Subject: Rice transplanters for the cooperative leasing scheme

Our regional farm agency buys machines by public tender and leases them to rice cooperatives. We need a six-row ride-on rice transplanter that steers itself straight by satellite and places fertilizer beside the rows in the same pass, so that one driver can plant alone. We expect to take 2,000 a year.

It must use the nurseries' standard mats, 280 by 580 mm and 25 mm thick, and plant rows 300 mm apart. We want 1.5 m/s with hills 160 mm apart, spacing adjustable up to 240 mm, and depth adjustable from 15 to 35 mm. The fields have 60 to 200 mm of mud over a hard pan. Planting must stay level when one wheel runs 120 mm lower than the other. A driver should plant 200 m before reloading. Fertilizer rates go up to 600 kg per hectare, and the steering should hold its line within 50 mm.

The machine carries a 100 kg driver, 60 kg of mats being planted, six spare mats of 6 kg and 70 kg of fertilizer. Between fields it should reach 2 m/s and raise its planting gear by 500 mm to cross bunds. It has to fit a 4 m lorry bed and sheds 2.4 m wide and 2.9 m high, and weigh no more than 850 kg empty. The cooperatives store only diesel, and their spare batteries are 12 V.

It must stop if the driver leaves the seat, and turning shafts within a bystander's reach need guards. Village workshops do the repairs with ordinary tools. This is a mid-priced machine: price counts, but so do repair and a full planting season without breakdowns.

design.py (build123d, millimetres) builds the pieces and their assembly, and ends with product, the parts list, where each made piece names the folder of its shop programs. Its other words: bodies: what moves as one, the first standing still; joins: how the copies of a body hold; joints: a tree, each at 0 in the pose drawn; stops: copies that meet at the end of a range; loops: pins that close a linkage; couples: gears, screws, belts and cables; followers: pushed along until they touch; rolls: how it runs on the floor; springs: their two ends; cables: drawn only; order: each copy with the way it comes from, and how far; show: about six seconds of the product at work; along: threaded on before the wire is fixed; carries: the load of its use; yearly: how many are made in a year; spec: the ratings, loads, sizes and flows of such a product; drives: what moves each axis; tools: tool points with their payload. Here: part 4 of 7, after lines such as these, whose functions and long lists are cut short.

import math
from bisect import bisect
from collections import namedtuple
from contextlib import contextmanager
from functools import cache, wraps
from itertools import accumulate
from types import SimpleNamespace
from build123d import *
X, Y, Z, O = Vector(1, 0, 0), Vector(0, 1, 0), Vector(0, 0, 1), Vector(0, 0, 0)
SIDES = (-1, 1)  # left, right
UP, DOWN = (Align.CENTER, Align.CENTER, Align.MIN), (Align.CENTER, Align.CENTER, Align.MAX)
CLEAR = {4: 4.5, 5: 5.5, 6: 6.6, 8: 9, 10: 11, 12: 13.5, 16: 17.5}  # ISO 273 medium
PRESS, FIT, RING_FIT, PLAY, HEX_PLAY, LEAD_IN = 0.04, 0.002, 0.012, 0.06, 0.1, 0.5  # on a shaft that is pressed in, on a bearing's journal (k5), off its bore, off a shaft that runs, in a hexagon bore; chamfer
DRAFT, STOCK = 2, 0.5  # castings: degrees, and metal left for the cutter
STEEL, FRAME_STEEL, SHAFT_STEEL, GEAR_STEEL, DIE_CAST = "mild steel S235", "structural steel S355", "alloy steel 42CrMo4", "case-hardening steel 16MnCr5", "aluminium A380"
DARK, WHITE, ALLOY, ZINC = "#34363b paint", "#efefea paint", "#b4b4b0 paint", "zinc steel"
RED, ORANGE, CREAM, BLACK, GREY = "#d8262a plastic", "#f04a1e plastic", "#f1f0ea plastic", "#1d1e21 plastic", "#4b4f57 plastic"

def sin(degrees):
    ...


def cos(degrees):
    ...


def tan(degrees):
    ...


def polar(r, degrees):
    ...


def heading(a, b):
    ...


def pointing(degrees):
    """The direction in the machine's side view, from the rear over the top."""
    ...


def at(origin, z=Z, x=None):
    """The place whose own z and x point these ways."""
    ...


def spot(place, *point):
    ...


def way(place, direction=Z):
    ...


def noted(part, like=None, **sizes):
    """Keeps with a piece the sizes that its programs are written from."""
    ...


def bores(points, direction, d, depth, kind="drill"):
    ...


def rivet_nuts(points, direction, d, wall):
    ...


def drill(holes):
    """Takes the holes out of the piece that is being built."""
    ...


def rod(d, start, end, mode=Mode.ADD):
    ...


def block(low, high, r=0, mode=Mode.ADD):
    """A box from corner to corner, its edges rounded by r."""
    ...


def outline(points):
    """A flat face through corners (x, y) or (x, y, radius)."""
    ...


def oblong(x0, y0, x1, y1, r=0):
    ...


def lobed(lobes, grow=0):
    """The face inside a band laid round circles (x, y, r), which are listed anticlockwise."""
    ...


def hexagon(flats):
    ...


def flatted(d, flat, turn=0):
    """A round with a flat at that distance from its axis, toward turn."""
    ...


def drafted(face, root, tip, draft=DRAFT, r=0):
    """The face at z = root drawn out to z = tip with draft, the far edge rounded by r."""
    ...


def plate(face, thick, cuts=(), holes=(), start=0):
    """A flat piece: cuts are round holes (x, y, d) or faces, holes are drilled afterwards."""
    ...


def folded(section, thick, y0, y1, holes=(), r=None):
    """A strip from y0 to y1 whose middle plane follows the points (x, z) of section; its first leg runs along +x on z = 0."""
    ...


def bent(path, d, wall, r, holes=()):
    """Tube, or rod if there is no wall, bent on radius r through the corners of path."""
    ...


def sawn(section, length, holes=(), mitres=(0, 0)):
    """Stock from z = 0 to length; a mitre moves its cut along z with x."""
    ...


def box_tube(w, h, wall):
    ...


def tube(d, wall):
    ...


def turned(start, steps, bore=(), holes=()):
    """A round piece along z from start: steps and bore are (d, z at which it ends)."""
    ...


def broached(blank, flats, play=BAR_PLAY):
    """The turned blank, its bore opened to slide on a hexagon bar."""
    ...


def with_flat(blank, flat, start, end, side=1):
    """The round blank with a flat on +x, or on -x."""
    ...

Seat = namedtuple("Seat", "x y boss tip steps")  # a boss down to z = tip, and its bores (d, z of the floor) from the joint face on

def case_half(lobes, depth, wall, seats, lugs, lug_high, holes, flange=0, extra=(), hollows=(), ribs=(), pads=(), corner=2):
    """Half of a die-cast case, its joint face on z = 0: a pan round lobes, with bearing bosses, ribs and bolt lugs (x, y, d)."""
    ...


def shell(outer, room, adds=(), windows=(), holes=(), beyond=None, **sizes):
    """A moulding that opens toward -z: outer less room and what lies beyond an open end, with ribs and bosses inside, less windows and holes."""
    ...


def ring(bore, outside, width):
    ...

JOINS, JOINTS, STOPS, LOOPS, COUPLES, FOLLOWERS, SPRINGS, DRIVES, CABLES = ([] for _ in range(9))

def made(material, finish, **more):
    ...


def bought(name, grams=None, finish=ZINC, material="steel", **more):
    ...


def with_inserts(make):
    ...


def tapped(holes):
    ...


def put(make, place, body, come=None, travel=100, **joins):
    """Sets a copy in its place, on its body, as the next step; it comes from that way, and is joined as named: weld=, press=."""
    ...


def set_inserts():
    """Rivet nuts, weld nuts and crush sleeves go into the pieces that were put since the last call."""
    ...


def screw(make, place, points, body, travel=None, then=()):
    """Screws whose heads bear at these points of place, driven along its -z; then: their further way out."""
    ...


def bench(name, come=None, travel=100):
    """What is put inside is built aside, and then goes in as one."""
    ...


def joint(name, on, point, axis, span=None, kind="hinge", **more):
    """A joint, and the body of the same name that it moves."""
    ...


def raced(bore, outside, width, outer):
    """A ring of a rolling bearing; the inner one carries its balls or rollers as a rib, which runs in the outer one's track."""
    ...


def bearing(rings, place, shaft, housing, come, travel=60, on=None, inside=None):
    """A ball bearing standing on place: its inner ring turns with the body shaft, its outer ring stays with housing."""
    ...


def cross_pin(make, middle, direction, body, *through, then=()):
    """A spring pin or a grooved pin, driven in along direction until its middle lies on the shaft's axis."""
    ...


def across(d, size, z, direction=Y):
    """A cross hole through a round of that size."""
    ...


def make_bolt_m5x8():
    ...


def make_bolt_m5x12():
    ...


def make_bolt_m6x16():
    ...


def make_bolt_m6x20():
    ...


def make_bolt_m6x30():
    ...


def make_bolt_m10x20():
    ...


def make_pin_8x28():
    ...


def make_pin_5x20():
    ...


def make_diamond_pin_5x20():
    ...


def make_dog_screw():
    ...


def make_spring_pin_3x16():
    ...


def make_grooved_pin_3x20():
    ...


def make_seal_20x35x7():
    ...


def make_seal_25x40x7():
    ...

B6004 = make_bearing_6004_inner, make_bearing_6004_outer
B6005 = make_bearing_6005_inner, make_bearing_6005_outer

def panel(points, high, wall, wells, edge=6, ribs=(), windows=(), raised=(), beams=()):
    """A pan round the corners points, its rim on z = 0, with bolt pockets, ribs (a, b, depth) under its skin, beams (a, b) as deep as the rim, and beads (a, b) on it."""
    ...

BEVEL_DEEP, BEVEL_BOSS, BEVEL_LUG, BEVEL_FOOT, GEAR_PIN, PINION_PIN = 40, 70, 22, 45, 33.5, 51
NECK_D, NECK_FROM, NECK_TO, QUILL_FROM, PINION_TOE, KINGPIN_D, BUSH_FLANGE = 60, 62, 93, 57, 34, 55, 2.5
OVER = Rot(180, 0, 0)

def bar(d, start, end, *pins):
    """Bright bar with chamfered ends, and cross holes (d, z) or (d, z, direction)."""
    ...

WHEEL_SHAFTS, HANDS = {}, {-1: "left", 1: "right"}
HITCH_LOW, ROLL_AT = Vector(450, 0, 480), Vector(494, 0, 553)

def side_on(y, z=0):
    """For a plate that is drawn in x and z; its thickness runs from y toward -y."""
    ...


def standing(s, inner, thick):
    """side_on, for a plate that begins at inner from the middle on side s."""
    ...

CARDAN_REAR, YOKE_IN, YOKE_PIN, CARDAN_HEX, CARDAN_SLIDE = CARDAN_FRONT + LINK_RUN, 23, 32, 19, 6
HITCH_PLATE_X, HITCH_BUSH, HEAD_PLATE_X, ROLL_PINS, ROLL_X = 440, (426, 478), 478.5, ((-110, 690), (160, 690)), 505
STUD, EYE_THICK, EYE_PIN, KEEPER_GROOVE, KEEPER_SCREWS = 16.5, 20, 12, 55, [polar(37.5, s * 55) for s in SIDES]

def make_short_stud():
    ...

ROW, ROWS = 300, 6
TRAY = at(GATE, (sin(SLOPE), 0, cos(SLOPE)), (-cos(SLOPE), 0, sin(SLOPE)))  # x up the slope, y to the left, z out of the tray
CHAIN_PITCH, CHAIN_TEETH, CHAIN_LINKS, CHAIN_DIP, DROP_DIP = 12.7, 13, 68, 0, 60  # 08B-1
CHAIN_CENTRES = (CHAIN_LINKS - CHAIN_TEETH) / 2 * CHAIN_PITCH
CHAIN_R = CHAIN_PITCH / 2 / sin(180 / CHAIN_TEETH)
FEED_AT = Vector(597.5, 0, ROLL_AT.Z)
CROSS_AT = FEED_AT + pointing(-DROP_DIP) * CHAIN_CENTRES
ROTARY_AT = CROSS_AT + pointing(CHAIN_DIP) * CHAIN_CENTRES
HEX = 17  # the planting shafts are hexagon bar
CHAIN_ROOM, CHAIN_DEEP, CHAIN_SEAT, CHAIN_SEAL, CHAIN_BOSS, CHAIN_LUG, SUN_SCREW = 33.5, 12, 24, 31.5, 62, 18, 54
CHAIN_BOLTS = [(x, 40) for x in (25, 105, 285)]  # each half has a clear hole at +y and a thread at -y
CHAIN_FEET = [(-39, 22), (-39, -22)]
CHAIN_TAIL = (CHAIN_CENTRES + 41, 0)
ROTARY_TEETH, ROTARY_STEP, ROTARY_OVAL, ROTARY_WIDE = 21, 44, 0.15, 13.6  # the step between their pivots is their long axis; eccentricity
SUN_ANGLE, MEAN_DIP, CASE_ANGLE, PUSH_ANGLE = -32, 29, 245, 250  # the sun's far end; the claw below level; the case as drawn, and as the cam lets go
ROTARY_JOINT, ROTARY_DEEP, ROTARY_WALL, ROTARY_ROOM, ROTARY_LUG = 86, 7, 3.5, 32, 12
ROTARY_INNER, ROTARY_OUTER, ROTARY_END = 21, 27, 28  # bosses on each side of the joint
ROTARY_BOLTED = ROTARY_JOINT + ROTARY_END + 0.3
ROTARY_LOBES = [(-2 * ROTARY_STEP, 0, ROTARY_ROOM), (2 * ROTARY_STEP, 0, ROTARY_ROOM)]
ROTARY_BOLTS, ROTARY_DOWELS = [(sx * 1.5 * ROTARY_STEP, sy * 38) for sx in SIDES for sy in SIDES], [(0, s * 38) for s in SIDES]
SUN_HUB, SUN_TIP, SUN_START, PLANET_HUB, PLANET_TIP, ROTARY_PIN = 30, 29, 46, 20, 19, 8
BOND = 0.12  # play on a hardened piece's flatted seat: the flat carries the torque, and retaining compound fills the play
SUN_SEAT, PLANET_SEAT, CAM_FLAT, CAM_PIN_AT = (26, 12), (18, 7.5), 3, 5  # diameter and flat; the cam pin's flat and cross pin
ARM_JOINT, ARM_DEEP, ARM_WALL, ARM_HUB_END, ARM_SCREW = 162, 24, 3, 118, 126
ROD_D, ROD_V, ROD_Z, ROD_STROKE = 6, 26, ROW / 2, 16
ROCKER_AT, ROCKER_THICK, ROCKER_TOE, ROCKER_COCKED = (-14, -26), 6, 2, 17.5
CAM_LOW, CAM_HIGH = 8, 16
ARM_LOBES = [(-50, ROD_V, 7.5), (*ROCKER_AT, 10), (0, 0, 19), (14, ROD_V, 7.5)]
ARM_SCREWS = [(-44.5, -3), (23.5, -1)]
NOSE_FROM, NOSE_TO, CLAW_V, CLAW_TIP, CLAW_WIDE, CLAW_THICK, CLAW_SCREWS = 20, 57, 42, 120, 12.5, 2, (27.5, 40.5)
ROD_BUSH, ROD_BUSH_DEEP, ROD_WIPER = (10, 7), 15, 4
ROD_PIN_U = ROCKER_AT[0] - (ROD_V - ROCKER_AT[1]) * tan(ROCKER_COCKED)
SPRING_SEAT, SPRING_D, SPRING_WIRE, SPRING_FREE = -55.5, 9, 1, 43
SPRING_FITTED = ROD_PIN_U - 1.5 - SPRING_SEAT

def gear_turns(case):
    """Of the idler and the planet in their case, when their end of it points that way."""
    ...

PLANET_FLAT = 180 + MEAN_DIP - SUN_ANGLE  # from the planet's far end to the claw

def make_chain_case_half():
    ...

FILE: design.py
@made("sintered steel", "steel")
def make_sprocket():
    """For 08B-1 chain."""
    step_by, seat = 360 / CHAIN_TEETH, 4.4
    edges = []
    for k in range(CHAIN_TEETH):
        gap = Pos(*polar(CHAIN_R, k * step_by)) * Rot(0, 0, k * step_by)
        a, b, c = (spot(gap, *polar(seat, 180 + turn)) for turn in (62, 0, -62))
        tips = [Vector(*polar(CHAIN_R + 3, (k + f) * step_by)) for f in (-0.41, 0.41, 0.59)]
        edges += [Edge.make_line(tips[0], a), Edge.make_three_point_arc(a, b, c), Edge.make_line(c, tips[1]), Edge.make_line(tips[1], tips[2])]
    levels, bore = [(Face(Wire(edges)), 3.6), (lobed([(0, 0, 15.9)]), CHAIN_DEEP)], lobed([(0, 0, (25 - PRESS) / 2)])
    with BuildPart() as p:
        for face, half in levels:
            extrude(face, half, both=True)
        extrude(bore, CHAIN_DEEP, both=True, mode=Mode.SUBTRACT)
    return noted(p.part, levels=levels, core=bore)


@made("steel C45", "steel")
def make_sprocket_sleeve():
    """Carries the sprocket on a knurl between two 6005 bearings, on the hexagon shaft."""
    sleeve = broached(turned(-CHAIN_SEAL, [(25 + FIT, CHAIN_SEAL)], [(HEX + HEX_PLAY, CHAIN_SEAL)]), HEX, HEX_PLAY)
    return noted(sleeve, sleeve, knurl=(25 + FIT, 1 - CHAIN_DEEP, CHAIN_DEEP - 1))

@bought(f"roller chain 08B-1, simplex, {CHAIN_LINKS} pitches", 640, "grey steel")
def make_roller_chain():
    run, turn = (CHAIN_LINKS - CHAIN_TEETH) / 2, 360 / CHAIN_TEETH
    pins = [(k * CHAIN_PITCH, CHAIN_R) if k < run else Vector(CHAIN_CENTRES, 0) + Vector(*polar(CHAIN_R, 90 - (k - run) * turn)) if k < run + CHAIN_TEETH / 2
            else ((2 * run + CHAIN_TEETH / 2 - k) * CHAIN_PITCH, -CHAIN_R) if k < 2 * run + CHAIN_TEETH / 2 else polar(CHAIN_R, 90 + (CHAIN_LINKS - k) * turn) for k in range(CHAIN_LINKS)]
    with BuildPart() as p:
        with BuildSketch(Plane.XY.offset(3.9), Plane.XY.offset(-7.1)):
            for grow, mode in ((5.9, Mode.ADD), (-5.9, Mode.SUBTRACT)):
                add(lobed([(0, 0, CHAIN_R), (CHAIN_CENTRES, 0, CHAIN_R)], grow), mode=mode)
        extrude(amount=3.2)
        with Locations(*pins):
            Cylinder(4.25, 8)
    return p.part


@made("steel C45", "steel")
def make_rotary_shaft():
    """Its bolts seat on its own ends, and leave the rotary cases their running play."""
    length = 2 * ROTARY_BOLTED
    return sawn({"type": "hex", "af": HEX}, length, bores([(0, 0, 0)], Z, 10, 24, "blind") + bores([(0, 0, length)], -Z, 10, 24, "blind"))


def rotary_half(seats, holes):
    return case_half(ROTARY_LOBES, ROTARY_DEEP, ROTARY_WALL, seats, [(x, y, 13) for x, y in ROTARY_BOLTS + ROTARY_DOWELS], ROTARY_LUG, holes + bores(ROTARY_DOWELS, -Z, 5, ROTARY_LUG, "ream"))


@made(DIE_CAST, ALLOY)
def make_rotary_case():
    seats = [Seat(0, 0, 40, -ROTARY_INNER, [(SUN_HUB + 0.1, -ROTARY_INNER)])]
    seats += [Seat(k * ROTARY_STEP, 0, 15, -ROTARY_INNER, [(ROTARY_PIN, -ROTARY_INNER)]) for k in (-2, -1, 1, 2)]
    return rotary_half(seats, bores(ROTARY_BOLTS, -Z, 6, ROTARY_LUG, "tap") + bores([(s * 2 * ROTARY_STEP, -8, CAM_PIN_AT - ROTARY_INNER) for s in SIDES], Y, 3, 16))


@made(DIE_CAST, ALLOY)
def make_rotary_lid():
    seats = [Seat(s * 2 * ROTARY_STEP, 0, 47, -ROTARY_OUTER, [(42, -19), (35, -ROTARY_OUTER)]) for s in SIDES]
    seats += [Seat(0, 0, 26, -ROTARY_END, [(HEX, -ROTARY_END)])]
    half = rotary_half(seats, bores(ROTARY_BOLTS, -Z, CLEAR[6], ROTARY_LUG))
    with BuildPart() as p:
        add(half)
        extrude(hexagon(HEX + HEX_PLAY), -ROTARY_END, mode=Mode.SUBTRACT)
    return noted(p.part, half)


@cache
def elliptical_teeth():
    """The face of an elliptical gear about its focus, with a tooth at its far end on +x; involute teeth of 20 degrees stand at equal steps along the ellipse."""
    a, count = ROTARY_STEP / 2, 1440
    line = [Vector(a * (ROTARY_OVAL + cos(t)), a * math.sqrt(1 - ROTARY_OVAL ** 2) * sin(t)) for t in (k * 360 / count for k in range(count + 1))]
    run = [0, *accumulate((q - p).length for p, q in zip(line, line[1:]))]
    step_by = run[-1] / ROTARY_TEETH
    module, pitch = step_by / math.pi, run[-1] / 2 / math.pi
    base = pitch * cos(20)
    roll = lambda r: math.sqrt(r * r - base * base) / base - math.acos(base / r)
    half = lambda up: step_by / 4 - 0.055 * module + pitch * (roll(pitch) - roll(max(pitch + up, base)))

    def point(along, up):
        k = min(bisect(run, along % run[-1]), count) - 1
        tangent = (line[k + 1] - line[k]).normalized()
        return line[k] + tangent * (along % run[-1] - run[k]) + tangent.cross(Z) * up

    flank = lambda k, s: [point(k * step_by + s * half(up), up) for up in (-module, base - pitch, -0.3 * module, 0, 0.5 * module, module)]
    edges = []
    for k in range(ROTARY_TEETH):
        for f in (flank(k, s) for s in SIDES):
            edges += [Edge.make_line(*f[:2]), Edge.make_three_point_arc(*f[1:4]), Edge.make_three_point_arc(*f[3:])]
        edges += [Edge.make_line(flank(k, -1)[-1], flank(k, 1)[-1]), Edge.make_three_point_arc(flank(k, 1)[0], point((k + 0.5) * step_by, -1.25 * module), flank(k + 1, -1)[0])]
    return Face(Wire(edges))


def pressed_plate(face, bore, thick):
    """A sintered piece of one level, about its middle plane."""
    with BuildPart() as p:
        extrude(face, thick / 2, both=True)
        extrude(bore, thick / 2, both=True, mode=Mode.SUBTRACT)
    return noted(p.part, levels=[(face, thick / 2)], core=bore)


@made("sintered steel", "steel")
def make_sun_gear():
    return pressed_plate(elliptical_teeth(), flatted(*SUN_SEAT, 180 + CHAIN_DIP - SUN_ANGLE), ROTARY_WIDE)


@made("sintered steel", "steel")
def make_idler_gear():
    return pressed_plate(elliptical_teeth(), lobed([(0, 0, ROTARY_PIN / 2 + 0.05)]), ROTARY_WIDE)


@made("sintered steel", "steel")
def make_planet_gear():
    return pressed_plate(elliptical_teeth(), flatted(*PLANET_SEAT, PLANET_FLAT), ROTARY_WIDE)


@made("steel C45", "steel")
def make_sun_sleeve():
    """The sun sits on its flat; its knurled end is pressed into the chain case, where a set screw's dog times it."""
    (d, flat), low, high = SUN_SEAT, ROTARY_JOINT - ROTARY_WIDE / 2, ROTARY_JOINT + ROTARY_WIDE / 2
    blank = turned(SUN_START, [(SUN_TIP + PRESS, CHAIN_BOSS), (SUN_HUB, low), (d - BOND, high)], [(20.5, high)], bores([(15, 0, SUN_SCREW)], -X, 4, 5.5))
    return with_flat(noted(blank, blank, knurl=(SUN_TIP + PRESS, SUN_START + 1, CHAIN_BOSS - 2)), flat - BOND / 2, low, high, -1)


@made("steel C45", "steel")
def make_planet_sleeve():
    """The planet sits on its flat; the arm is pressed on its knurled end, where a set screw's dog times it."""
    (d, flat), low, high, end = PLANET_SEAT, ROTARY_JOINT - ROTARY_WIDE / 2, ROTARY_JOINT + ROTARY_WIDE / 2, ARM_JOINT - ARM_DEEP - 1
    blank = turned(low, [(d - BOND, high), (PLANET_HUB, ARM_HUB_END), (PLANET_TIP + PRESS, end)], [(8.5, end)], bores([(10, 0, ARM_SCREW)], -X, 4, 6.5))
    return with_flat(noted(blank, blank, knurl=(PLANET_TIP + PRESS, ARM_HUB_END + 2, end)), flat - BOND / 2, low, high)


def arm_body(hand):
    """Its claw points along +x; hand is 1 on the right of a chain case and -1 on the left."""
    v = lambda points: [(p[0], hand * p[1], *p[2:]) for p in points]
    rod_z = ROD_Z - ARM_JOINT
    seats = [Seat(0, 0, 34, ARM_HUB_END - ARM_JOINT, [(PLANET_TIP, ARM_HUB_END - ARM_JOINT)])]
    nose = drafted(outline(v([(NOSE_FROM - 2, ROD_V - 8.5, 2), (NOSE_TO, ROD_V - 8.5, 3), (NOSE_TO, CLAW_V + 1, 2), (NOSE_FROM, CLAW_V + 1, 2)])), 0, rod_z - 8)
    pockets = [drafted(outline(v([(a, ROD_V - 5.5, 1), (b, ROD_V - 5.5, 1), (b, CLAW_V - 5, 1), (a, CLAW_V - 5, 1)])), 0, rod_z - 5.2, DRAFT / 2)
               for a, b in ((NOSE_FROM + 3.5, NOSE_TO - 14), (NOSE_TO - 8.8, NOSE_TO - 3.8))]  # the rod's bush sits between them; the outer one holds grease behind the wiper
    stub = drafted(lobed(v([(*ROCKER_AT, 5.5)])), -ARM_DEEP, -ARM_DEEP - 10)
    track = lambda r, deep: drafted(lobed(v([(ROD_PIN_U - 1, ROD_V, r), (ROD_PIN_U + ROD_STROKE + 2, ROD_V, r)])), -ARM_DEEP, -ARM_DEEP - deep)  # the rod's peg runs in it
    holes = bores(v(ARM_SCREWS), -Z, 5, 14, "tap") + bores(v([(*ROCKER_AT, -ARM_DEEP)]), -Z, 5, 10, "tap")
    holes += bores(v([(NOSE_TO, ROD_V, rod_z)]), -X, ROD_D + 0.1, NOSE_TO - 16, "ream") + bores(v([(NOSE_TO, ROD_V, rod_z)]), -X, ROD_BUSH[0], ROD_BUSH_DEEP, "ream")
    holes += bores([(17.5, 0, ARM_SCREW - ARM_JOINT)], -X, 6, 8.5, "tap") + bores(v([(u, CLAW_V, rod_z) for u in CLAW_SCREWS]), -hand * Y, 5, 5.6, "tap")
    y0, y1 = sorted((hand * CLAW_V, hand * (CLAW_V + 3)))
    return case_half(v(ARM_LOBES)[::hand], ARM_DEEP, ARM_WALL, seats, v([(*p, 11) for p in ARM_SCREWS]), 14, holes, extra=[nose, stub, track(4.7, 2.5 + ARM_WALL)], hollows=[*pockets, track(1.8, 2.5)], pads=[((NOSE_FROM - 3, y0, -22), (NOSE_TO + 2, y1, 1))])


@made(DIE_CAST, ALLOY)
def make_right_arm():
    return arm_body(1)


@made(DIE_CAST, ALLOY)
def make_left_arm():
    return arm_body(-1)


@made("steel DC01", ZINC)
def make_arm_lid():
    with BuildSketch() as face:
        add(lobed(ARM_LOBES, ARM_WALL))
        add(oblong(NOSE_FROM - 4, ROD_V - 8, NOSE_TO - 2, CLAW_V - 1, 3))
        with Locations(*ARM_SCREWS):
            Circle(7)
    return plate(face.sketch.face(), 1.5, [(*p, CLEAR[5]) for p in ARM_SCREWS], start=-0.75)


@made("stainless steel 420", "stainless steel")
def make_claw():
    half, fork = CLAW_WIDE / 2, CLAW_TIP - 45
    face = outline([(NOSE_FROM, -half, 2), (CLAW_TIP, -half, 0.5), (CLAW_TIP, 2.7 - half, 0.5), (fork, -2, 1.9), (fork, 2, 1.9), (CLAW_TIP, half - 2.7, 0.5), (CLAW_TIP, half, 0.5), (NOSE_FROM, half, 2)])
    flat = plate(face, CLAW_THICK, [(u, 0, CLEAR[5]) for u in CLAW_SCREWS])
    with BuildPart() as p:
        add(flat)
        split(bisect_by=Plane((CLAW_TIP, 0, 0.3), z_dir=(sin(12), 0, cos(12))), keep=Keep.BOTTOM)
    return noted(p.part, flat, bevel=(CLAW_TIP, 0.3, 12))


@made("stainless steel 304", "stainless steel")
def make_push_rod():
    """Its bent tip lies under the claw, and strips the seedlings off it; its tail guides the spring."""
    knee = CLAW_TIP - ROD_STROKE - 14 - ROD_PIN_U
    return bent([(-22, 0, 0), (knee, 0, 0), (knee + 17 * cos(50), 17 * sin(50), 0)], ROD_D, 0, 9, bores([(0, 0, 3)], -Z, 3, 6))


@bought("sintered bronze bush 6 x 10 x 7", 2.5, "bronze", "bronze")
def make_push_rod_bush():
    return ring(ROD_D + 0.03, ROD_BUSH[0] + PRESS, ROD_BUSH[1])


@bought("rod wiper seal 6 x 10 x 4 with two lips, polyurethane", 0.3, "black rubber", "rubber")
def make_push_rod_wiper():
    return ring(ROD_D, ROD_BUSH[0] + PRESS, ROD_WIPER)


@made("sintered steel", "steel")
def make_push_cam():
    """Its flat points out along the case. Its step lets the toe snap down at the bottom of the claw's path; its ramp has cocked it again before the gate."""
    edge, ease = 180 - PLANET_FLAT - gear_turns(PUSH_ANGLE)[1], lambda f: f * f * (3 - 2 * f)
    rise = [polar(CAM_LOW + (CAM_HIGH - CAM_LOW) * ease(k / 6), 20 * k - 50) for k in range(7)]
    points = [polar(CAM_LOW, edge - 2), (0, -CAM_LOW), *rise, (0, CAM_HIGH), polar(CAM_HIGH, edge)]
    face = Face(Wire([*(Edge.make_three_point_arc(*points[k:k + 3]) for k in range(0, len(points) - 1, 2)), Edge.make_line(points[-1], points[0])]))
    return pressed_plate(face, flatted(ROTARY_PIN + BOND, CAM_FLAT + BOND / 2), ROCKER_THICK)


@made("sintered steel", "steel")
def make_rocker():
    """Drawn cocked, about its pivot: a toe for the cam, and a finger that holds the push rod's pin back against the spring."""
    toe = Vector(-CAM_HIGH - ROCKER_TOE - 0.03 - ROCKER_AT[0], -ROCKER_AT[1])
    reach = (ROD_V - ROCKER_AT[1]) / cos(ROCKER_COCKED)
    with BuildSketch() as face:
        with Locations(Rot(0, 0, 90 + ROCKER_COCKED)):
            add(outline([(0, -4), (16, 0), (25, 3), (reach - 20, 3), (reach - 9, -5.5), (reach + 3, -5, 1), (reach + 3, -1.53, 1), (reach - 7, -1.53), (reach - 18, 8.5), (22, 9.5), (0, 5)]))
        Circle(6.5)
        add(lobed([(toe.X - 8, toe.Y - 4, ROCKER_TOE + 2), (toe.X, toe.Y, ROCKER_TOE)]))
    return pressed_plate(face.sketch.face(), lobed([(0, 0, 3.05)]), ROCKER_THICK)


@made("spring steel", "steel")
def make_push_spring():
    """Shot-peened, since it fires 310 times a minute."""
    return ring(SPRING_D - 2 * SPRING_WIRE, SPRING_D, SPRING_FITTED)


@bought("shoulder screw 6 x 6.3, M5, hardened", 4, "blackened steel", threads=[{"male": True, "d": 5, "pitch": 0.8, "from": [0, 0, -6.3], "to": [0, 0, -14]}])
def make_rocker_screw():
    with BuildPart() as p:
        Cylinder(5, 4.5, align=UP)
        Cylinder(3, 6.3, align=DOWN)
        Cylinder(2.5, 14, align=DOWN)
        with BuildSketch(Plane.XY.offset(2)):
            RegularPolygon(1.5, 6, major_radius=False)
        extrude(amount=3, mode=Mode.SUBTRACT)
    return p.part


@made("steel C45", "steel")
def make_cam_pin():
    """A cross pin holds it in the rotary case, and the cam sits on its flat."""
    return with_flat(sawn({"type": "round", "d": ROTARY_PIN}, 80, across(3, ROTARY_PIN, CAM_PIN_AT)), CAM_FLAT, ARM_JOINT - ARM_DEEP - ROTARY_JOINT + ROTARY_INNER + 0.15, 80)


@bought("axial face seal 30 x 38, NBR, 3.6 high and fitted at 3", 2, "black rubber", "rubber NBR")
def make_face_seal():
    """It is stretched on to its seat by 3 %."""
    return ring(SUN_HUB - 0.9, 38, ROTARY_JOINT - ROTARY_INNER - CHAIN_BOSS)


def planting_arm(name, hand, centre, case, angle, cam_shaft, sleeve):
    """One arm on its planet's sleeve; centre is where its axis crosses the middle of the chain case, at that angle from the rotary shaft."""
    out, claw_way = hand * Y, pointing(angle + gear_turns(angle)[1] + PLANET_FLAT)
    side = lambda z: at(centre + out * z, out, claw_way)
    flat = lambda z: at(centre + out * z, Y, claw_way)  # x along the claw and y toward it, on either hand
    floor = ARM_JOINT - ARM_DEEP
    rocker = joint(name + " rocker", name, spot(flat(floor), *ROCKER_AT), -Y, [0, ROCKER_COCKED + 1])
    pusher = joint(name + " rod", name, spot(flat(ROD_Z), NOSE_TO - 8, ROD_V), claw_way, [0, ROD_STROKE + 1], "slide")
    with bench(name, out, 60):
        body = put(make_right_arm if hand > 0 else make_left_arm, side(ARM_JOINT), name, press=sleeve)
        for make, deep in ((make_push_rod_bush, ROD_BUSH_DEEP), (make_push_rod_wiper, ROD_WIPER + 0.5)):
            put(make, at(spot(flat(ROD_Z), NOSE_TO - deep, ROD_V), claw_way), name, claw_way, 18, press=body)
    put(make_dog_screw, at(spot(side(ARM_SCREW), PLANET_TIP / 2 + 7.1, 0), claw_way), name, claw_way, 12)
    cam = put(make_push_cam, at(centre + out * (floor + 3.15), Y, pointing(angle)), case, out, 40, glue=cam_shaft)
    lever = put(make_rocker, flat(floor + 3.15) * Pos(*ROCKER_AT), rocker, out, 40)
    screw(make_rocker_screw, side(floor + 6.3), [(ROCKER_AT[0], hand * ROCKER_AT[1])], name, 40)
    seat = spot(flat(ROD_Z), SPRING_SEAT, ROD_V)
    spring = put(make_push_spring, at(seat, claw_way), name, out, 30)
    push_rod = put(make_push_rod, flat(ROD_Z) * Pos(ROD_PIN_U, ROD_V), pusher, claw_way, 110)
    peg = put(make_grooved_pin_3x20, side(floor - 2) * Pos(ROD_PIN_U, hand * ROD_V), pusher, out, 30, press=push_rod)
    put(make_arm_lid, flat(ARM_JOINT + 0.75), name, out, 20)
    screw(make_bolt_m5x12, side(ARM_JOINT + 1.5), [(u, hand * v) for u, v in ARM_SCREWS], name)
    back = at(spot(flat(ROD_Z), 0, CLAW_V), way(flat(0), Y), claw_way)
    put(make_claw, back, name, way(back), 15)
    screw(make_bolt_m5x8, back, [(u, 0, CLAW_THICK) for u in CLAW_SCREWS], name)
    FOLLOWERS.extend([{"joint": rocker, "between": [lever, cam], "toward": 1}, {"joint": pusher, "between": [peg, lever], "toward": 1}])
    SPRINGS.append({"copy": spring, "from": [name, seat], "to": [pusher, seat + claw_way * SPRING_FITTED]})


def rotary_head(case, hand, y, half):
    """A rotary case with its five gears and two arms, on one side of the chain case at y."""
    out, along, centre = hand * Y, pointing(CASE_ANGLE), ROTARY_AT + Y * y
    frame = lambda z, k=0, x=along: at(centre + out * z + along * (k * ROTARY_STEP), out, x)
    gear_at = lambda k, angle: at(frame(ROTARY_JOINT, k).position, -Y, pointing(angle))
    name, inner = f"{case} {HANDS[hand]}", ROTARY_JOINT - ROTARY_INNER
    with bench(name, out, 90):
        pan = put(make_rotary_case, frame(ROTARY_JOINT), case)
        with bench(name + " sun", out, 50):
            fixed = put(make_sun_sleeve, frame(0, 0, pointing(CHAIN_DIP)), "planter", press=half)
            sun = put(make_sun_gear, gear_at(0, SUN_ANGLE), "planter", out, 20, glue=fixed)
        put(make_face_seal, frame(CHAIN_BOSS), "planter", -out, 25, press=fixed)
        for make, p in zip((make_pin_5x20, make_diamond_pin_5x20), ROTARY_DOWELS):
            put(make, frame(ROTARY_JOINT - 10) * Pos(*p) * Rot(0, 0, heading(*ROTARY_DOWELS)), case, out, 15, press=pan)
        arms = []
        for s, letter in zip(SIDES, "AB"):
            angle = CASE_ANGLE - 180 * (s < 0)
            idler_end, planet_end = (angle + turn for turn in gear_turns(angle))
            idler = joint(f"{name} idler {letter}", case, frame(ROTARY_JOINT, s).position, -Y)
            arm = joint(f"{name} arm {letter}", case, frame(ROTARY_JOINT + 13, 2 * s).position, -Y)
            put(make_pin_8x28, frame(inner, s), case, out, 40, press=pan)
            cam_shaft = put(make_cam_pin, frame(inner, 2 * s, along * s), case, out, 40)
            cross_pin(make_spring_pin_3x16, frame(inner + CAM_PIN_AT, 2 * s).position, way(frame(0), Y), case, cam_shaft, pan)
            wheel = put(make_idler_gear, gear_at(s, idler_end), idler, out, 30)
            with bench(arm + " planet", out, 80):
                sleeve = put(make_planet_sleeve, frame(0, 2 * s, pointing(planet_end + PLANET_FLAT)), arm)
                planet = put(make_planet_gear, gear_at(2 * s, planet_end), arm, -out, 20, glue=sleeve)
            FOLLOWERS.extend([{"joint": idler, "between": [wheel, sun], "pushed": True}, {"joint": arm, "between": [planet, wheel], "pushed": True}])  # tooth by tooth, since the ratio changes
            arms.append((arm, frame(0, 2 * s).position, angle, cam_shaft, sleeve))
        with bench(name + " lid", out, 70):
            lid = put(make_rotary_lid, frame(ROTARY_JOINT) * OVER, case)
            for s, (arm, *_, sleeve) in zip(SIDES, arms):
                put(make_seal_20x35x7, frame(ROTARY_JOINT + 20, 2 * s), case, -out, 40, press=lid)
                bearing(B6004, frame(ROTARY_JOINT + ROTARY_DEEP, 2 * s), arm, case, -out, 30, sleeve, lid)
        screw(make_bolt_m6x20, frame(ROTARY_JOINT + ROTARY_LUG), ROTARY_BOLTS, case)
        for arm, middle, angle, cam_shaft, sleeve in arms:
            planting_arm(arm, hand, middle, case, angle, cam_shaft, sleeve)
    put(make_dog_screw, at(centre + out * SUN_SCREW + pointing(CHAIN_DIP) * (SUN_TIP / 2 + 7.1), pointing(CHAIN_DIP)), "planter", pointing(CHAIN_DIP), 12)
    screw(make_bolt_m10x20, frame(ROTARY_BOLTED), [(0, 0)], case)


def chain_case(name, place, front, rear, keyed, sealed):
    """Two halves round a chain, whose sprockets turn with the bodies front and rear; the rear hexagon has a corner toward keyed, and sealed are the seats with a shaft seal."""
    out, sleeves, wheels, rings = way(place), [], [], []

    def half(frame, **joins):
        case = put(make_chain_case_half, frame, "planter", **joins)
        for x in sealed:
            put(make_seal_25x40x7, frame * Pos(x, 0, -CHAIN_SEAL), "planter", way(frame), 40, press=case)
        return case

    lower = half(place)
    for x, body, angle, corner in ((0, front, 90, X), (CHAIN_CENTRES, rear, 270, keyed)):
        with bench(f"{name} sprocket {len(wheels) + 1}", out, 70):
            sleeves.append(put(make_sprocket_sleeve, at(spot(place, x, 0), out, corner), body))
            wheels.append(put(make_sprocket, place * Pos(x, 0) * Rot(0, 0, angle), body, out, 50, press=sleeves[-1]))
            bearing(B6005, place * Pos(x, 0, -CHAIN_SEAT), body, "planter", -out, 25, sleeves[-1], lower)
    chain = put(make_roller_chain, place, "planter", "wound")
    for x, body, sleeve in zip((0, CHAIN_CENTRES), (front, rear), sleeves):
        rings.append(bearing(B6005, place * Pos(x, 0, CHAIN_DEEP), body, "planter", out, 25, sleeve)[1])
    with bench(name + " lid", out, 40):
        upper = half(place * OVER, press=rings)
    for frame in (place, place * OVER):
        screw(make_bolt_m6x30, frame * OVER, [(x, -y, CHAIN_LUG) for x, y in CHAIN_BOLTS], "planter")
    return (lower, upper), wheels, chain


# ---------------------------------------------------------------- planting frame, feed case, depth and floats

P = "planter"
BEAM_AT, BEAM, BEAM_HALF, CASES_Y, DROP_Y = Vector(672, 0, 262), 50, 850, (-2 * ROW, 0, 2 * ROW), 200
BEAM_REAR, BEAM_TOP, GUSSET_Y = BEAM_AT.X + BEAM / 2, BEAM_AT.Z + BEAM / 2, DROP_Y - CHAIN_LUG - 8
CROSS_BAYS = [(CASES_Y[0], CASES_Y[1]), (CASES_Y[1], DROP_Y), (DROP_Y, CASES_Y[2])]  # where the planting cross shaft runs between two chain cases
BAY_FROM, BAY_BOLTS = CHAIN_SEAL + 1.5, [(0, s * 18) for s in SIDES]  # its guard tubes stand 1.5 clear of the cases
CASE_PLACE = lambda y: at(CROSS_AT + Y * y, Y, ROTARY_AT - CROSS_AT)
DROP_PLACE = at(CROSS_AT + Y * DROP_Y, Y, FEED_AT - CROSS_AT)
FEED_KEYED = pointing(-52)  # where the feed cams point: they meet the lever as the pawl turns
UPRIGHT_Y, UPRIGHT_LEAN, UPRIGHT_LONG, PILLOW_HIGH, PILLOW_BOLTS = 732, 26.5, 700, 36.5, 52.5
UPRIGHT_UP, UPRIGHT_BACK = Vector(-sin(UPRIGHT_LEAN), 0, cos(UPRIGHT_LEAN)), Vector(cos(UPRIGHT_LEAN), 0, sin(UPRIGHT_LEAN))
UPRIGHT_MID = FEED_AT - UPRIGHT_BACK * (PILLOW_HIGH + 20)
UPRIGHT_RISE, POD_BOLT, DEPTH_STUD = (UPRIGHT_MID.Z - BEAM_TOP) / cos(UPRIGHT_LEAN), 25, -50
FLANGE_BOLTS = [(sy * 55, sz * 45) for sy in SIDES for sz in SIDES]
SHUTTLE, SHIFT, SPIRAL_LEAD, SPIRAL_FROM, SPIRAL_WIDE, SPIRAL_ROOT, FEED_LEVER_Y = 280, 120, 28, 210, 6, 17, 450
TURN_LEADS, TURN_STEP = [SPIRAL_LEAD * k / 4 for k in (1, 2, 3)], 20  # a turning curve: three shorter leads of 20 degrees each, out of the dead point
TURN_SHORT = sum(SPIRAL_LEAD - lead for lead in TURN_LEADS) * TURN_STEP / 360
TRAY_RUN = SHUTTLE - 2 * TURN_SHORT
SLEEVE_D, PAWL_D, PAWL_TIP, PAWL_TOP, PAWL_BLADE, PAWL_LEAN = 50, 18, SPIRAL_ROOT / 2 + 0.2, 19, (16, 4.8, 4), 22.3
TRAY_STRAIGHT, TRAY_CURVE, TRAY_HALF = 650, 2200, ROWS * ROW / 2
SOLE = 102  # the floats' soles, which lie on the mud
DEPTH_AT, FLOAT_AT, FLOAT_STOP, FLOAT_ARM_Y, DEPTH_LEVER = Vector(840, 0, 315), Vector(990, 0, SOLE + 31), Vector(930, 0, SOLE + 21), 56.5, Vector(-cos(20), 0, -sin(20)) * 90
BRACKETS_Y, GATE_BOLT, GATE_HALF, GATE_WIDE, GATE_DEEP = (-790, -330, 330, 790), (44, 20), 1060, 16, 19
GATE_SECTION = [(-4, 30), (-4, -8), (2, -14), (60, -14), (60, -4.3), (28, -4.3), (28, 0), (0, 0), (0, 30)]
SIDE_GUARD_Z = BEAM_TOP - 13  # the cross shaft is drawn out under it
TAIL_TUBE, CARRIER_Y, CARRIER_TOP = Vector(1320, 0, 440), 350, Vector(1100, 0, 800)
MARKER_AT, MARKER_AXIS, MARKER_SWING, MARKER_SEAT = Vector(625, 808, 310), Vector(0.73, -0.36, 0.58).normalized(), 50, 25
MARKER_WHEEL_Y, WORM_SCREWS = ROWS * ROW, [(0, s * 28) for s in SIDES]  # the wheel scores the middle of the next pass
MARKER_PATH = [(855, 1420, 465), (930, 1650, 435), (1000, MARKER_WHEEL_Y - 70, 215), (1000, MARKER_WHEEL_Y + 35, 215)]
FLOAT_PLAN = [(520, 120, 50), (590, 190, 70), (770, 190, 60), (870, 55, 60), (1130, 55, 30)]
FLOAT_SIDE = [(x, SOLE + z, *r) for x, z, *r in ((480, 57), (620, 0, 150), (1170, 0), (1170, 19), (990, 63, 200), (830, 22, 150), (640, 23, 125), (480, 86))]
FLOAT_WINDOW, FLOAT_RISE, CAM_SHAFT_PIN = 13.5, 3, 112
FLOAT_KEEPER = FLOAT_ARM_Y + 8  # cross pins outside the arms set a float's end play, so the moulded hull has 1.5 of room each side
TILT_SENSOR_Y, SENSOR_SCREWS, SPOUT_D, SPOUT_BOLT, SPOUTS_Y = -260, [(0, s * 43) for s in SIDES], 22, 21, (-770, -495, -105, 105, 495, 770)
SPOUT = [Vector(x, 0, z) for x, z in ((600, 366), (665, BEAM_TOP + 3 + SPOUT_D / 2), (725, BEAM_TOP + 3 + SPOUT_D / 2), (872, 256), (895, SOLE - 39))]
OPENER_LEG, OPENER_SHEET, DEPTH_BUSH, DEPTH_LEVER_Y = 30, 2, 12, 17 - UPRIGHT_Y
PILLOW, WORM_MOTOR = "pillow block UCP205", "worm gear motor 12 V 42 W, 25 N m at 8 rpm, self-locking, with two cam limit switches and their diodes"


def xz(point):
    return point.X, point.Z


def on_tray(s, n):
    """The tray's own x and z at s along its bed and n above it."""
    turn = math.degrees(max(0, s - TRAY_STRAIGHT) / TRAY_CURVE)
    return min(s, TRAY_STRAIGHT) + (TRAY_CURVE + n) * sin(turn), (TRAY_CURVE + n) * cos(turn) - TRAY_CURVE


def tray_spot(x, z, y=0):
    return spot(TRAY, x, -y, z)


GUIDE_BAR, GUIDE_Y, GUIDE_D = on_tray(860, -75), UPRIGHT_Y - 20, 30


@with_inserts
@made(STEEL, WHITE)
def make_planting_beam():
    holes = rivet_nuts([(0, -BEAM / 2, BEAM_HALF + TILT_SENSOR_Y + y) for _, y in SENSOR_SCREWS], Y, 6, 3) + rivet_nuts([(-BEAM / 2, 0, BEAM_HALF + y) for _, y in SENSOR_SCREWS], X, 6, 3)
    holes += rivet_nuts([(5, -BEAM / 2, BEAM_HALF + y + math.copysign(SPOUT_BOLT, y)) for y in SPOUTS_Y], Y, 6, 3)
    holes += rivet_nuts([(BEAM / 2 - 12, BEAM / 2, BEAM_HALF + (a + b) / 2 + y) for a, b in CROSS_BAYS for _, y in BAY_BOLTS], -Y, 6, 3)
    return sawn(box_tube(BEAM, BEAM, 3), 2 * BEAM_HALF, holes)


@made("stainless steel 304", "stainless steel")
def make_fertilizer_spout():
    return bent(SPOUT, SPOUT_D, 1.5, 45)


@made("stainless steel 304", "stainless steel")
def make_spout_foot():
    return plate(oblong(-18, -10, 26, SPOUT_BOLT + 10, 4), 3, [(0, SPOUT_BOLT, CLEAR[6])], start=-1.5)


@made("stainless steel 304", "stainless steel")
def make_furrow_opener():
    """A wedge ahead of the spout: it cuts 45 deep under the floats' soles"""
    return folded([(0, 0), (OPENER_LEG, 0), (OPENER_LEG / 2, OPENER_LEG * sin(120))], OPENER_SHEET, -6, 70)


@made("stainless steel 304", "stainless steel")
def make_covering_plate():
    """It trails behind the spout, and smears the furrow shut"""
    return folded([(0, 0), (25, 0), (25 + 60 * cos(55), 60 * sin(55))], OPENER_SHEET, -15, 15)


def sensor_case():
    with BuildPart() as p:
        block((-22, -32, 0), (22, 32, 34), 4)
        block((-10, -52, 0), (10, 52, 4))
        drill(bores([(*q, 4) for q in SENSOR_SCREWS], -Z, CLEAR[6], 4))
    return p.part


@bought("tilt sensor 5 V, 20 degrees, in a sealed junction box with plugs", 120, "black plastic", "PA6")
def make_tilt_sensor():
    return sensor_case()


@bought("distance sensor 5 V, 30 to 200 mm, sealed", 110, "black plastic", "PA6")
def make_float_sensor():
    return sensor_case()


@with_inserts
@made(STEEL, WHITE)
def make_upright():
    holes = rivet_nuts([(20, 0, UPRIGHT_RISE + s * PILLOW_BOLTS) for s in SIDES], -X, 10, 4) + [h for s in SIDES for h in rivet_nuts([(0, s * 20, UPRIGHT_RISE + POD_BOLT)], Y * -s, 6, 4)]
    return sawn(box_tube(40, 40, 4), UPRIGHT_LONG, holes, (-UPRIGHT_LEAN, 0))


@made(STEEL, WHITE)
def make_guide_bracket():
    top, hole = UPRIGHT_MID + UPRIGHT_UP * (UPRIGHT_LONG - UPRIGHT_RISE - 45), tray_spot(*GUIDE_BAR)
    return plate(lobed([(*xz(top), 14), (*xz(hole), 27), (*xz(top + UPRIGHT_UP * 40), 14)]), 8, [(*xz(hole), 35)])


@bought("plain bush 30 x 35 x 12, acetal", 4, "cream plastic", "acetal (POM)")
def make_guide_bush():
    return ring(GUIDE_D + 0.2, 35 + 2.5 * PRESS, 12)


@bought("plain bush 20 x 25 x 12, acetal", 3, "cream plastic", "acetal (POM)")
def make_depth_bush():
    return ring(20.2, 25 + 2.5 * PRESS, DEPTH_BUSH)


@made(STEEL, WHITE)
def make_tray_stop():
    """The groove's turning curves end the tray's run, just short of these stops; they catch a tray whose pawl is out."""
    return sawn(tube(42, 3), TRAY_HALF - SHUTTLE / 2 - GUIDE_Y)


@made(FRAME_STEEL, WHITE)
def make_head_plate():
    (y, z), low, high = ROLL_PINS[1], ROLL_AT.Z - 85, ROLL_AT.Z + 62
    face = outline([(-GUSSET_Y, low), (GUSSET_Y, low), (GUSSET_Y, z + 16, 6), (y - 18, z + 16, 10), (y - 50, high, 20), (-GUSSET_Y, high)])
    return plate(face, 10, [(0, ROLL_AT.Z, NECK_D + 0.4), *((u, ROLL_AT.Z + v, CLEAR[10]) for u, v in FLANGE_BOLTS)])


@made(STEEL, WHITE)
def make_gusset():
    x, z = xz(spot(DROP_PLACE, *CHAIN_TAIL))
    face = outline([(HEAD_PLATE_X, z + 22, 5), (HEAD_PLATE_X, ROLL_AT.Z - 95, 30), (BEAM_AT.X - 22, BEAM_TOP), (BEAM_REAR - 3, BEAM_TOP), (FEED_AT.X - 45, FEED_AT.Z - 50, 40),
                    (x + 8, z - 22), (x + 16, z + 22, 6)])
    return plate(face, 8, [(*xz(FEED_AT), 61)], bores([(x, z, 8)], -Z, 8, 8, "tap"))


@made(STEEL, WHITE)
def make_case_bracket():
    (x0, z0), (x1, z1) = feet = [xz(spot(CASE_PLACE(0), *f)) for f in CHAIN_FEET[::-1]]
    face = outline([(BEAM_REAR, BEAM_TOP - 4), (BEAM_REAR, BEAM_TOP - BEAM + 4), (x1 - 14, z1 - 9, 10), (x1 + 10, z1 - 9, 5), (x1 + 8, z1 + 6, 4), (x1 - 1, z1 + 20, 12), (x0 + 9, z0 + 14, 8)])
    return plate(face, 8, holes=bores([(*f, 8) for f in feet], -Z, 8, 8, "tap"))


@made(STEEL, WHITE)
def make_rail_bracket():
    """It arches over the planting cross shaft."""
    x, z = xz(DEPTH_AT)
    face = outline([(BEAM_REAR, BEAM_TOP - 4), (BEAM_REAR, BEAM_TOP - BEAM + 6), (CROSS_AT.X - 8, CROSS_AT.Z + 20, 30), (x + 20, z - 40, 40), xz(tray_spot(30, -20)), xz(tray_spot(58, -20)), (x - 18, z + 26, 30)])
    return plate(face, 6, holes=bores([(x, z, 6)], -Z, 25, 6, "ream"))


@made(STEEL, WHITE)
def make_rail_pad():
    return plate(oblong(-17, -30, 17, 3, 2), 6, [(0, -GATE_BOLT[1], CLEAR[6])])


@made(STEEL, WHITE)
def make_side_guard():
    x = BEAM_REAR + 12.5
    return bent([(x, 800, 0), (x, 935, 0), (815, 1012, 0), (1000, 1056, 0), (1165, 990, 0), (1142, 824, 0)], 25, 2, 50)


@made("steel C45", WHITE)
def make_depth_shaft():
    half, keeper = BRACKETS_Y[-1] + 17, BRACKETS_Y[-1] + DEPTH_BUSH / 2 + 3
    holes = [h for y in (*CASES_Y, DEPTH_LEVER_Y - 15) for h in across(6, 20, half + y, X)] + [h for s in SIDES for h in across(5, 20, half + s * keeper, X)]
    return sawn({"type": "round", "d": 20}, 2 * half, holes)


def depth_hub(length, pin_at):
    return sawn(tube(30, 4.9), length, across(6, 30, pin_at, X))


@made(STEEL, WHITE)
def make_float_hub():
    return depth_hub(2 * FLOAT_ARM_Y + 16, FLOAT_ARM_Y + 8)


@made(STEEL, WHITE)
def make_depth_lever_hub():
    return depth_hub(30, 12)


@made(STEEL, WHITE)
def make_float_arm():
    """The float's second pin lies in a wider hole, which sets how far its nose can rise."""
    window = FLOAT_STOP + Z * ((FLOAT_WINDOW - 10) / 2)
    return plate(lobed([(*xz(DEPTH_AT), 22), (*xz(window), 15), (*xz(FLOAT_AT), 13)]), 6, [(*xz(DEPTH_AT), 30.2), (*xz(FLOAT_AT), 10.3), (*xz(window), FLOAT_WINDOW)])


@made(STEEL, WHITE)
def make_depth_lever():
    return plate(lobed([(*xz(DEPTH_AT), 23), (*xz(DEPTH_AT + DEPTH_LEVER), 15)]), 6, [(*xz(DEPTH_AT), 30.2)])


def hull(wall):
    """The float's skin, or with wall the room inside it."""
    inset = lambda points: Face(outline(points).outer_wire().offset_2d(-wall)) if wall else outline(points)
    plan = inset([(x, -y, r) for x, y, r in FLOAT_PLAN] + FLOAT_PLAN[::-1])
    with BuildPart() as p:
        extrude(plan, 300)
        extrude(Plane.XZ * inset(FLOAT_SIDE), 250, both=True, mode=Mode.INTERSECT)
        rims = p.edges().filter_by(lambda e: abs((e % 0.5).Z) < 0.99 and plan.outer_wire().distance_to(tuple(e @ 0.5)[:2] + (0,)) < 0.01)
        fillet(rims, 9 - wall)
    return p.part.solid()


@made("HDPE", "#d9d6cc plastic")
def make_float():
    return shell(hull(0), hull(3), holes=[h for p in (FLOAT_AT, FLOAT_STOP) for h in bores([p - Y * 56], Y, 9.8, 112)], wall=3)


@made("stainless steel 304", "stainless steel")
def make_float_pin():
    return bar(10, -FLOAT_KEEPER - 5, FLOAT_KEEPER + 5, *((3, s * FLOAT_KEEPER) for s in SIDES))


@made("aluminium 6063-T6", "aluminium")
def make_gate_rail():
    """Its x runs up the tray and its y out of it; each row has a gate."""
    holes = bores([(GATE_BOLT[0], -14, GATE_HALF + y + math.copysign(GATE_BOLT[1], y)) for y in BRACKETS_Y], Y, 6, 9.7, "tap")
    rail, gates = sawn({"type": "polygon", "outline": GATE_SECTION}, 2 * GATE_HALF, holes), [GATE_HALF + (k - (ROWS - 1) / 2) * ROW for k in range(ROWS)]
    with BuildPart() as p:
        add(rail)
        with BuildSketch(Plane.XZ.offset(-31)):
            for z in gates:
                add(outline([(-5, z - GATE_WIDE / 2), (GATE_DEEP + 4, z - GATE_WIDE / 2, 6), (GATE_DEEP + 4, z + GATE_WIDE / 2, 6), (-5, z + GATE_WIDE / 2)]))
        extrude(amount=46, mode=Mode.SUBTRACT)
    return noted(p.part, rail, gates=gates)

@made(FRAME_STEEL, "steel")
def make_roll_quill():
    """The planting unit rolls on it, in the hitch's bush."""
    groove = FEED_AT.X - HITCH_BUSH[0] - 0.2
    end = groove + 5.5
    steps = [(68, NECK_FROM - 1.3), (NECK_D, NECK_TO + 0.1), (68, FEED_AT.X - HEAD_PLATE_X - 20), (NECK_D - 0.02, groove), (KEEPER_GROOVE, groove + 3.4), (NECK_D - 0.02, end)]
    return turned(QUILL_FROM, steps, [(42, QUILL_FROM + 12), (36, end - 12), (42, end)])


@made(STEEL, "steel")
def make_roll_flange():
    return plate(oblong(-72, -60, 72, 60, 14), 10, [(0, 0, NECK_D + 0.1)], bores([(*p, 10) for p in FLANGE_BOLTS], -Z, 10, 10, "tap"))


@made(SHAFT_STEEL, "steel")
def make_feed_pinion_shaft():
    span = FEED_AT.X - CARDAN_REAR.X
    return bar(20, PINION_TOE, span - YOKE_IN, (6, PINION_PIN), (6, span - YOKE_PIN))


def spiral_leads():
    """One run of the groove, from dead point to dead point, as (lead, degrees)."""
    turn = [(lead, TURN_STEP) for lead in TURN_LEADS]
    straight = 360 - TURN_STEP * len(turn)
    return [*turn, (SPIRAL_LEAD, straight), *[(SPIRAL_LEAD, 360)] * (SHUTTLE // SPIRAL_LEAD - 2), (SPIRAL_LEAD, straight), *turn[::-1]]


@made("steel C45", "steel")
def make_spiral_shaft():
    """One endless groove: its left and right hand runs cross, and a turning curve at each end swings the pawl from one into the other."""
    half, deep = SPIRAL_WIDE / 2, SPIRAL_ROOT / 2
    blank = turned(-95, [(25, UPRIGHT_Y + 18)], holes=across(8, 25, -GEAR_PIN) + across(8, 25, -84, Vector(*xz(Y.cross(FEED_KEYED)))))
    groove = Face(Wire.make_polygon([(deep + 0.02, 0, -half), (13.5, 0, -half), (13.5, 0, half), (deep + 0.02, 0, half)]))
    with BuildPart() as p:
        add(blank)
        add(Solid.make_cone(3 * tan(30), 0, 3, Plane(Z * blank.sizes.start)), mode=Mode.SUBTRACT)  # centre hole
        for hand, lift_by in ((-1, 0), (1, 0.02)):
            z, angle = SPIRAL_FROM + TURN_SHORT, 0
            for lead, degrees in spiral_leads():
                helix = Wire(Edge.make_helix(lead, lead * degrees / 360, 12.5, lefthand=hand < 0))
                add(Solid.sweep(groove.moved(Pos(lift_by, 0, 0)), helix, is_frenet=True).moved(Pos(0, 0, z) * Rot(0, 0, hand * angle)), mode=Mode.SUBTRACT)
                z, angle = z + lead * degrees / 360, angle + degrees
    return noted(p.part, blank)


@bought("ball-detent torque limiter 80 N m that re-engages in one position, bores 25 and hexagon 17", 900, "blackened steel")
def make_torque_limiter():
    """It guards the chains and the claws; drawn engaged, as one body."""
    with BuildPart() as p:
        add(turned(72, [(40, 90), (70, 106), (56, 134)], [(25.05, 95.5), (HEX, 134)], across(8, 40, 84) + across(6, 56, CAM_SHAFT_PIN)))
        extrude(hexagon(HEX + HEX_PLAY), 134, mode=Mode.SUBTRACT)
    return p.part


@made(STEEL, ZINC)
def make_cam_shaft():
    length = UPRIGHT_Y + CHAIN_SEAL - 96 - 0.3
    return sawn({"type": "hex", "af": HEX}, length, bores([Z * length], -Z, 10, 22, "blind") + across(6, HEX, CAM_SHAFT_PIN - 96.3))


@made(STEEL, ZINC)
def make_feed_cam():
    """It swings the feed lever by 29 degrees: the belts step 14.5, as far as the claws bite."""
    return plate(lobed([(0, 0, 18), (55, 0, 9)]), 8, [hexagon(HEX + 0.25)])


@made("steel C45", ZINC)
def make_planting_cross_shaft():
    length = 2 * (CASES_Y[-1] + CHAIN_SEAL)
    return sawn({"type": "hex", "af": HEX}, length, bores([O], Z, 10, 22, "blind") + bores([Z * length], -Z, 10, 22, "blind"))


def cross_guard(start, end):
    """It stands still round the planting cross shaft."""
    return sawn(tube(26.9, 2), end - start - 2 * BAY_FROM)


@made(STEEL, WHITE)
def make_long_cross_guard():
    return cross_guard(*CROSS_BAYS[0])


@made(STEEL, WHITE)
def make_short_cross_guard():
    return cross_guard(*CROSS_BAYS[1])


@made(STEEL, WHITE)
def make_middle_cross_guard():
    return cross_guard(*CROSS_BAYS[2])


@made(STEEL, WHITE)
def make_cross_guard_foot():
    """Bolted under the beam, it carries a guard tube."""
    return plate(oblong(-9, -30, CROSS_AT.X - BEAM_REAR + 20, 30, 4), 3, [(*p, CLEAR[6]) for p in BAY_BOLTS])


@bought(PILLOW, 620, "#2f4f8f paint", "cast iron")
def make_pillow_block():
    """Its bore lies on z, its foot toward -x."""
    with BuildPart() as p:
        Cylinder(34, 24)
        block((-PILLOW_HIGH, -70, -17), (15 - PILLOW_HIGH, 70, 17))
        Cylinder(26, 24, mode=Mode.SUBTRACT)
        add(raced(25, 52, 24, True).moved(Pos(0, 0, -12)))
        drill(bores([(15 - PILLOW_HIGH, s * PILLOW_BOLTS, 0) for s in SIDES], -X, 13, 15))
    return p.part


@bought(PILLOW, 130, "steel")
def make_pillow_insert():
    return raced(25, 52, 24, False)


@made("PP", CREAM)
def make_bearing_cover():
    return panel([(-55, -54, 50), (150, -40, 36), (150, 40, 36), (-55, 54, 50)], 85, 2.5, [(-20, 0)], 20)


@made(STEEL, DARK)
def make_tail_tube():
    return sawn(tube(28, 2), 2 * CASES_Y[-1] + 70)


@made(STEEL, DARK)
def make_tail_bracket():
    lug = xz(spot(CASE_PLACE(0), *CHAIN_TAIL))
    return plate(lobed([(*lug, 8.5), (*xz(TAIL_TUBE), 22)]), 8, [(*xz(TAIL_TUBE), 28.2)], bores([(*lug, 8)], -Z, 8, 8, "tap"))


@made(STEEL, WHITE)
def make_carrier_leg():
    return bent([TAIL_TUBE + Z * 14, TAIL_TUBE + Z * 125, CARRIER_TOP - Z * 115, CARRIER_TOP], 25, 2, 60)


@made(STEEL, WHITE)
def make_carrier_bar():
    return sawn(box_tube(60, 30, 2), 2 * CARRIER_Y + 50)


@made(STEEL, WHITE)
def make_carrier_tab():
    return plate(outline([(-55, 30), (-30, -115, 12), (30, -115, 12), (55, 30)]), 4, [(0, -85, CLEAR[10]), (0, -45, CLEAR[10])])


def marker_frame(s):
    """On the plate's upper face, z along the hinge and x toward the beam."""
    flip = lambda v: Vector(v.X, s * v.Y, v.Z)
    return at(flip(MARKER_AT - MARKER_AXIS * MARKER_SEAT), flip(MARKER_AXIS), X)


@made(STEEL, WHITE)
def make_marker_plate():
    frame = marker_frame(1)
    reach = (BEAM_AT.X - BEAM / 2 - frame.position.X) / way(frame, X).X
    return plate(outline([(-24, -42, 12), (reach, -42), (reach, 42), (-24, 42, 12)]), 6, [(0, 0, 16), *((*p, CLEAR[6]) for p in WORM_SCREWS)], start=-6)


@bought(WORM_MOTOR, 1300, "#d8d8d4 paint", "aluminium", threads=tapped(bores(WORM_SCREWS, -Z, 6, 12)))
def make_worm_motor():
    with BuildPart() as p:
        extrude(oblong(-40, -38, 30, 38, 22), -38)
        rod(52, (-35, 0, -30), (-135, 0, -30))
        rod(12.1, O, Z * -20, Mode.SUBTRACT)
        drill(bores(WORM_SCREWS, -Z, 6, 12))
    return p.part


@bought(WORM_MOTOR, 50, "steel")
def make_worm_motor_shaft():
    return bar(12, -19.9, 46, (4, 40))


@made(STEEL, WHITE)
def make_marker_hub():
    return turned(16, [(24, 46)], [(12.1, 46)], holes=across(4, 24, 40))


@bought("spring clip pin 4 for a hub of 24", 7, material="spring steel")
def make_clip_pin():
    """The driver pulls it by hand; drawn without the wave with which its outer leg grips the hub."""
    return bent([(0, 0, 15), (0, 0, -19), (14.4, 0, -19), (14.4, 0, 9)], 3.9, 0, 6)


def marker_arm(s):
    """Drawn lowered."""
    start, knee = MARKER_AT - MARKER_AXIS * 2, Vector(MARKER_PATH[0]) - MARKER_AT
    out = (knee - MARKER_AXIS * knee.dot(MARKER_AXIS)).normalized()
    path = [Vector(p.X, s * p.Y, p.Z) for p in (start + out * 12, start + out * 90, *map(Vector, MARKER_PATH))]
    return bent(path, 12, 0, 24, bores([(path[-1].X - 6, s * (MARKER_WHEEL_Y + k * 22), path[-1].Z) for k in SIDES], X, 3, 12))


@made(FRAME_STEEL, WHITE)
def make_left_marker_arm():
    return marker_arm(-1)


@made(FRAME_STEEL, WHITE)
def make_right_marker_arm():
    return marker_arm(1)


@made("PP", "#b3262a plastic")
def make_marker_wheel():
    """Six spokes, and six paddles that dent the mud."""
    high, wall = 40, 3.6
    round_wall = lambda r: drafted(lobed([(0, 0, r + wall)]), 0, high, 1).cut(drafted(lobed([(0, 0, r)]), 0, high, -1))
    blades = [drafted(lobed([(*polar(a, turn), wall / 2), (*polar(b, turn), wall / 2)]), 0, high - 6, 1) for k in range(6) for a, b, turn in ((9, 115.5, 60 * k), (116.5, 143, 60 * k + 30))]
    webs = [drafted(lobed([(*polar(16, 60 * k), 7), (*polar(109, 60 * k), 7)]), 0, 2.5, 0.5) for k in range(6)]
    hub = drafted(lobed([(0, 0, 10.3)]), 0, high, 0.5).cut(drafted(lobed([(0, 0, 6.15)]), 0, high, -0.5))
    return shell(round_wall(114).fuse(hub, *blades, *webs), None, wall=wall)


@bought("rod clamp for 12, with wing screw", 70, "#e3e3df plastic", "PA6")
def make_rod_clamp():
    with BuildPart() as p:
        block((-13, -13, -30), (24, 13, 30), 5)
        rod(22, (20, 0, 0), (36, 0, 0))
        Cylinder(6, 60, mode=Mode.SUBTRACT)
        block((-13, -6, -30), (0, 6, 30), mode=Mode.SUBTRACT)
    return p.part


def planting_frame():
    """MAG welded, then powder coated; returns the brackets of the depth shaft."""
    beam = put(make_planting_beam, at(BEAM_AT - Y * BEAM_HALF, Y), P)
    gussets = [put(make_gusset, standing(s, GUSSET_Y, 8), P, Z, 30, weld=beam) for s in SIDES]
    head = put(make_head_plate, at(X * HEAD_PLATE_X, X, Y), P, -X, 30, weld=gussets)
    put(make_short_stud, at((HEAD_PLATE_X + 10, *ROLL_PINS[1]), X), P, X, 30, weld=head)
    for y in CASES_Y:
        put(make_case_bracket, side_on(y + CHAIN_LUG + 8), P, X, 30, weld=beam)
    rail_brackets, brackets = [], []
    for y in BRACKETS_Y:
        rail_brackets.append(put(make_rail_bracket, side_on(y + 3), P, X, 30, weld=beam))
        put(make_rail_pad, at(tray_spot(GATE_BOLT[0], -20, y), way(TRAY), way(TRAY, X) * math.copysign(1, y)), P, way(TRAY), 20, weld=rail_brackets[-1])
    for s in SIDES:
        post = put(make_upright, at(UPRIGHT_MID - UPRIGHT_UP * UPRIGHT_RISE + Y * (s * UPRIGHT_Y), UPRIGHT_UP, UPRIGHT_BACK), P, Z, 30, weld=beam)
        brackets.append(put(make_guide_bracket, standing(s, GUIDE_Y - 8, 8), P, Y * -s, 30, weld=post))
        put(make_tray_stop, at(tray_spot(*GUIDE_BAR, s * GUIDE_Y), Y * s), P, Y * s, 20, weld=brackets[-1])
        if s < 0:
            put(make_short_stud, at(UPRIGHT_MID + UPRIGHT_UP * DEPTH_STUD + Y * (20 - UPRIGHT_Y), Y), P, Y, 30, weld=post)
        put(make_side_guard, at(Z * SIDE_GUARD_Z, Z * s, X), P, Y * s, 80, weld=beam)
        put(make_marker_plate, marker_frame(s), P, -X, 30, weld=beam)
    set_inserts()
    for s, bracket in zip(SIDES, brackets):
        put(make_guide_bush, at(tray_spot(*GUIDE_BAR, s * (GUIDE_Y - 12)), Y * s), P, Y * -s, 20, press=bracket)
    return rail_brackets


def spouts_and_sensors():
    up, reach = (SPOUT[-2] - SPOUT[-1]).normalized(), (SPOUT_D + OPENER_SHEET) / 2
    back = Y.cross(up)
    for k, y in enumerate(SPOUTS_Y, 1):
        out, end = math.copysign(1, y), SPOUT[-1] + Y * y
        with bench(f"spout {k}", Z, 260):
            foot = put(make_spout_foot, at((BEAM_AT.X + 5, y, BEAM_TOP + 1.5), Z * out, X), P)
            spout = put(make_fertilizer_spout, Pos(0, y, 0), P, Z, 30, weld=foot)
            put(make_furrow_opener, at(end, up.cross(back), -back) * Rot(0, -30, 0) * Pos(reach / tan(30) - OPENER_LEG, 0, -reach), P, -back, 30, weld=spout)
            put(make_covering_plate, at(end + up * 84 + back * reach, back, -up), P, back, 30, weld=spout)
        screw(make_bolt_m6x16, Pos(BEAM_AT.X + 5, y, BEAM_TOP + 3), [(0, out * SPOUT_BOLT)], P)
    for make, seat in ((make_tilt_sensor, Pos(BEAM_AT.X, TILT_SENSOR_Y, BEAM_TOP)), (make_float_sensor, at(BEAM_AT - X * (BEAM / 2), -X, Z))):
        put(make, seat, P, way(seat), 20)
        screw(make_bolt_m6x16, seat * Pos(0, 0, 4), SENSOR_SCREWS, P)
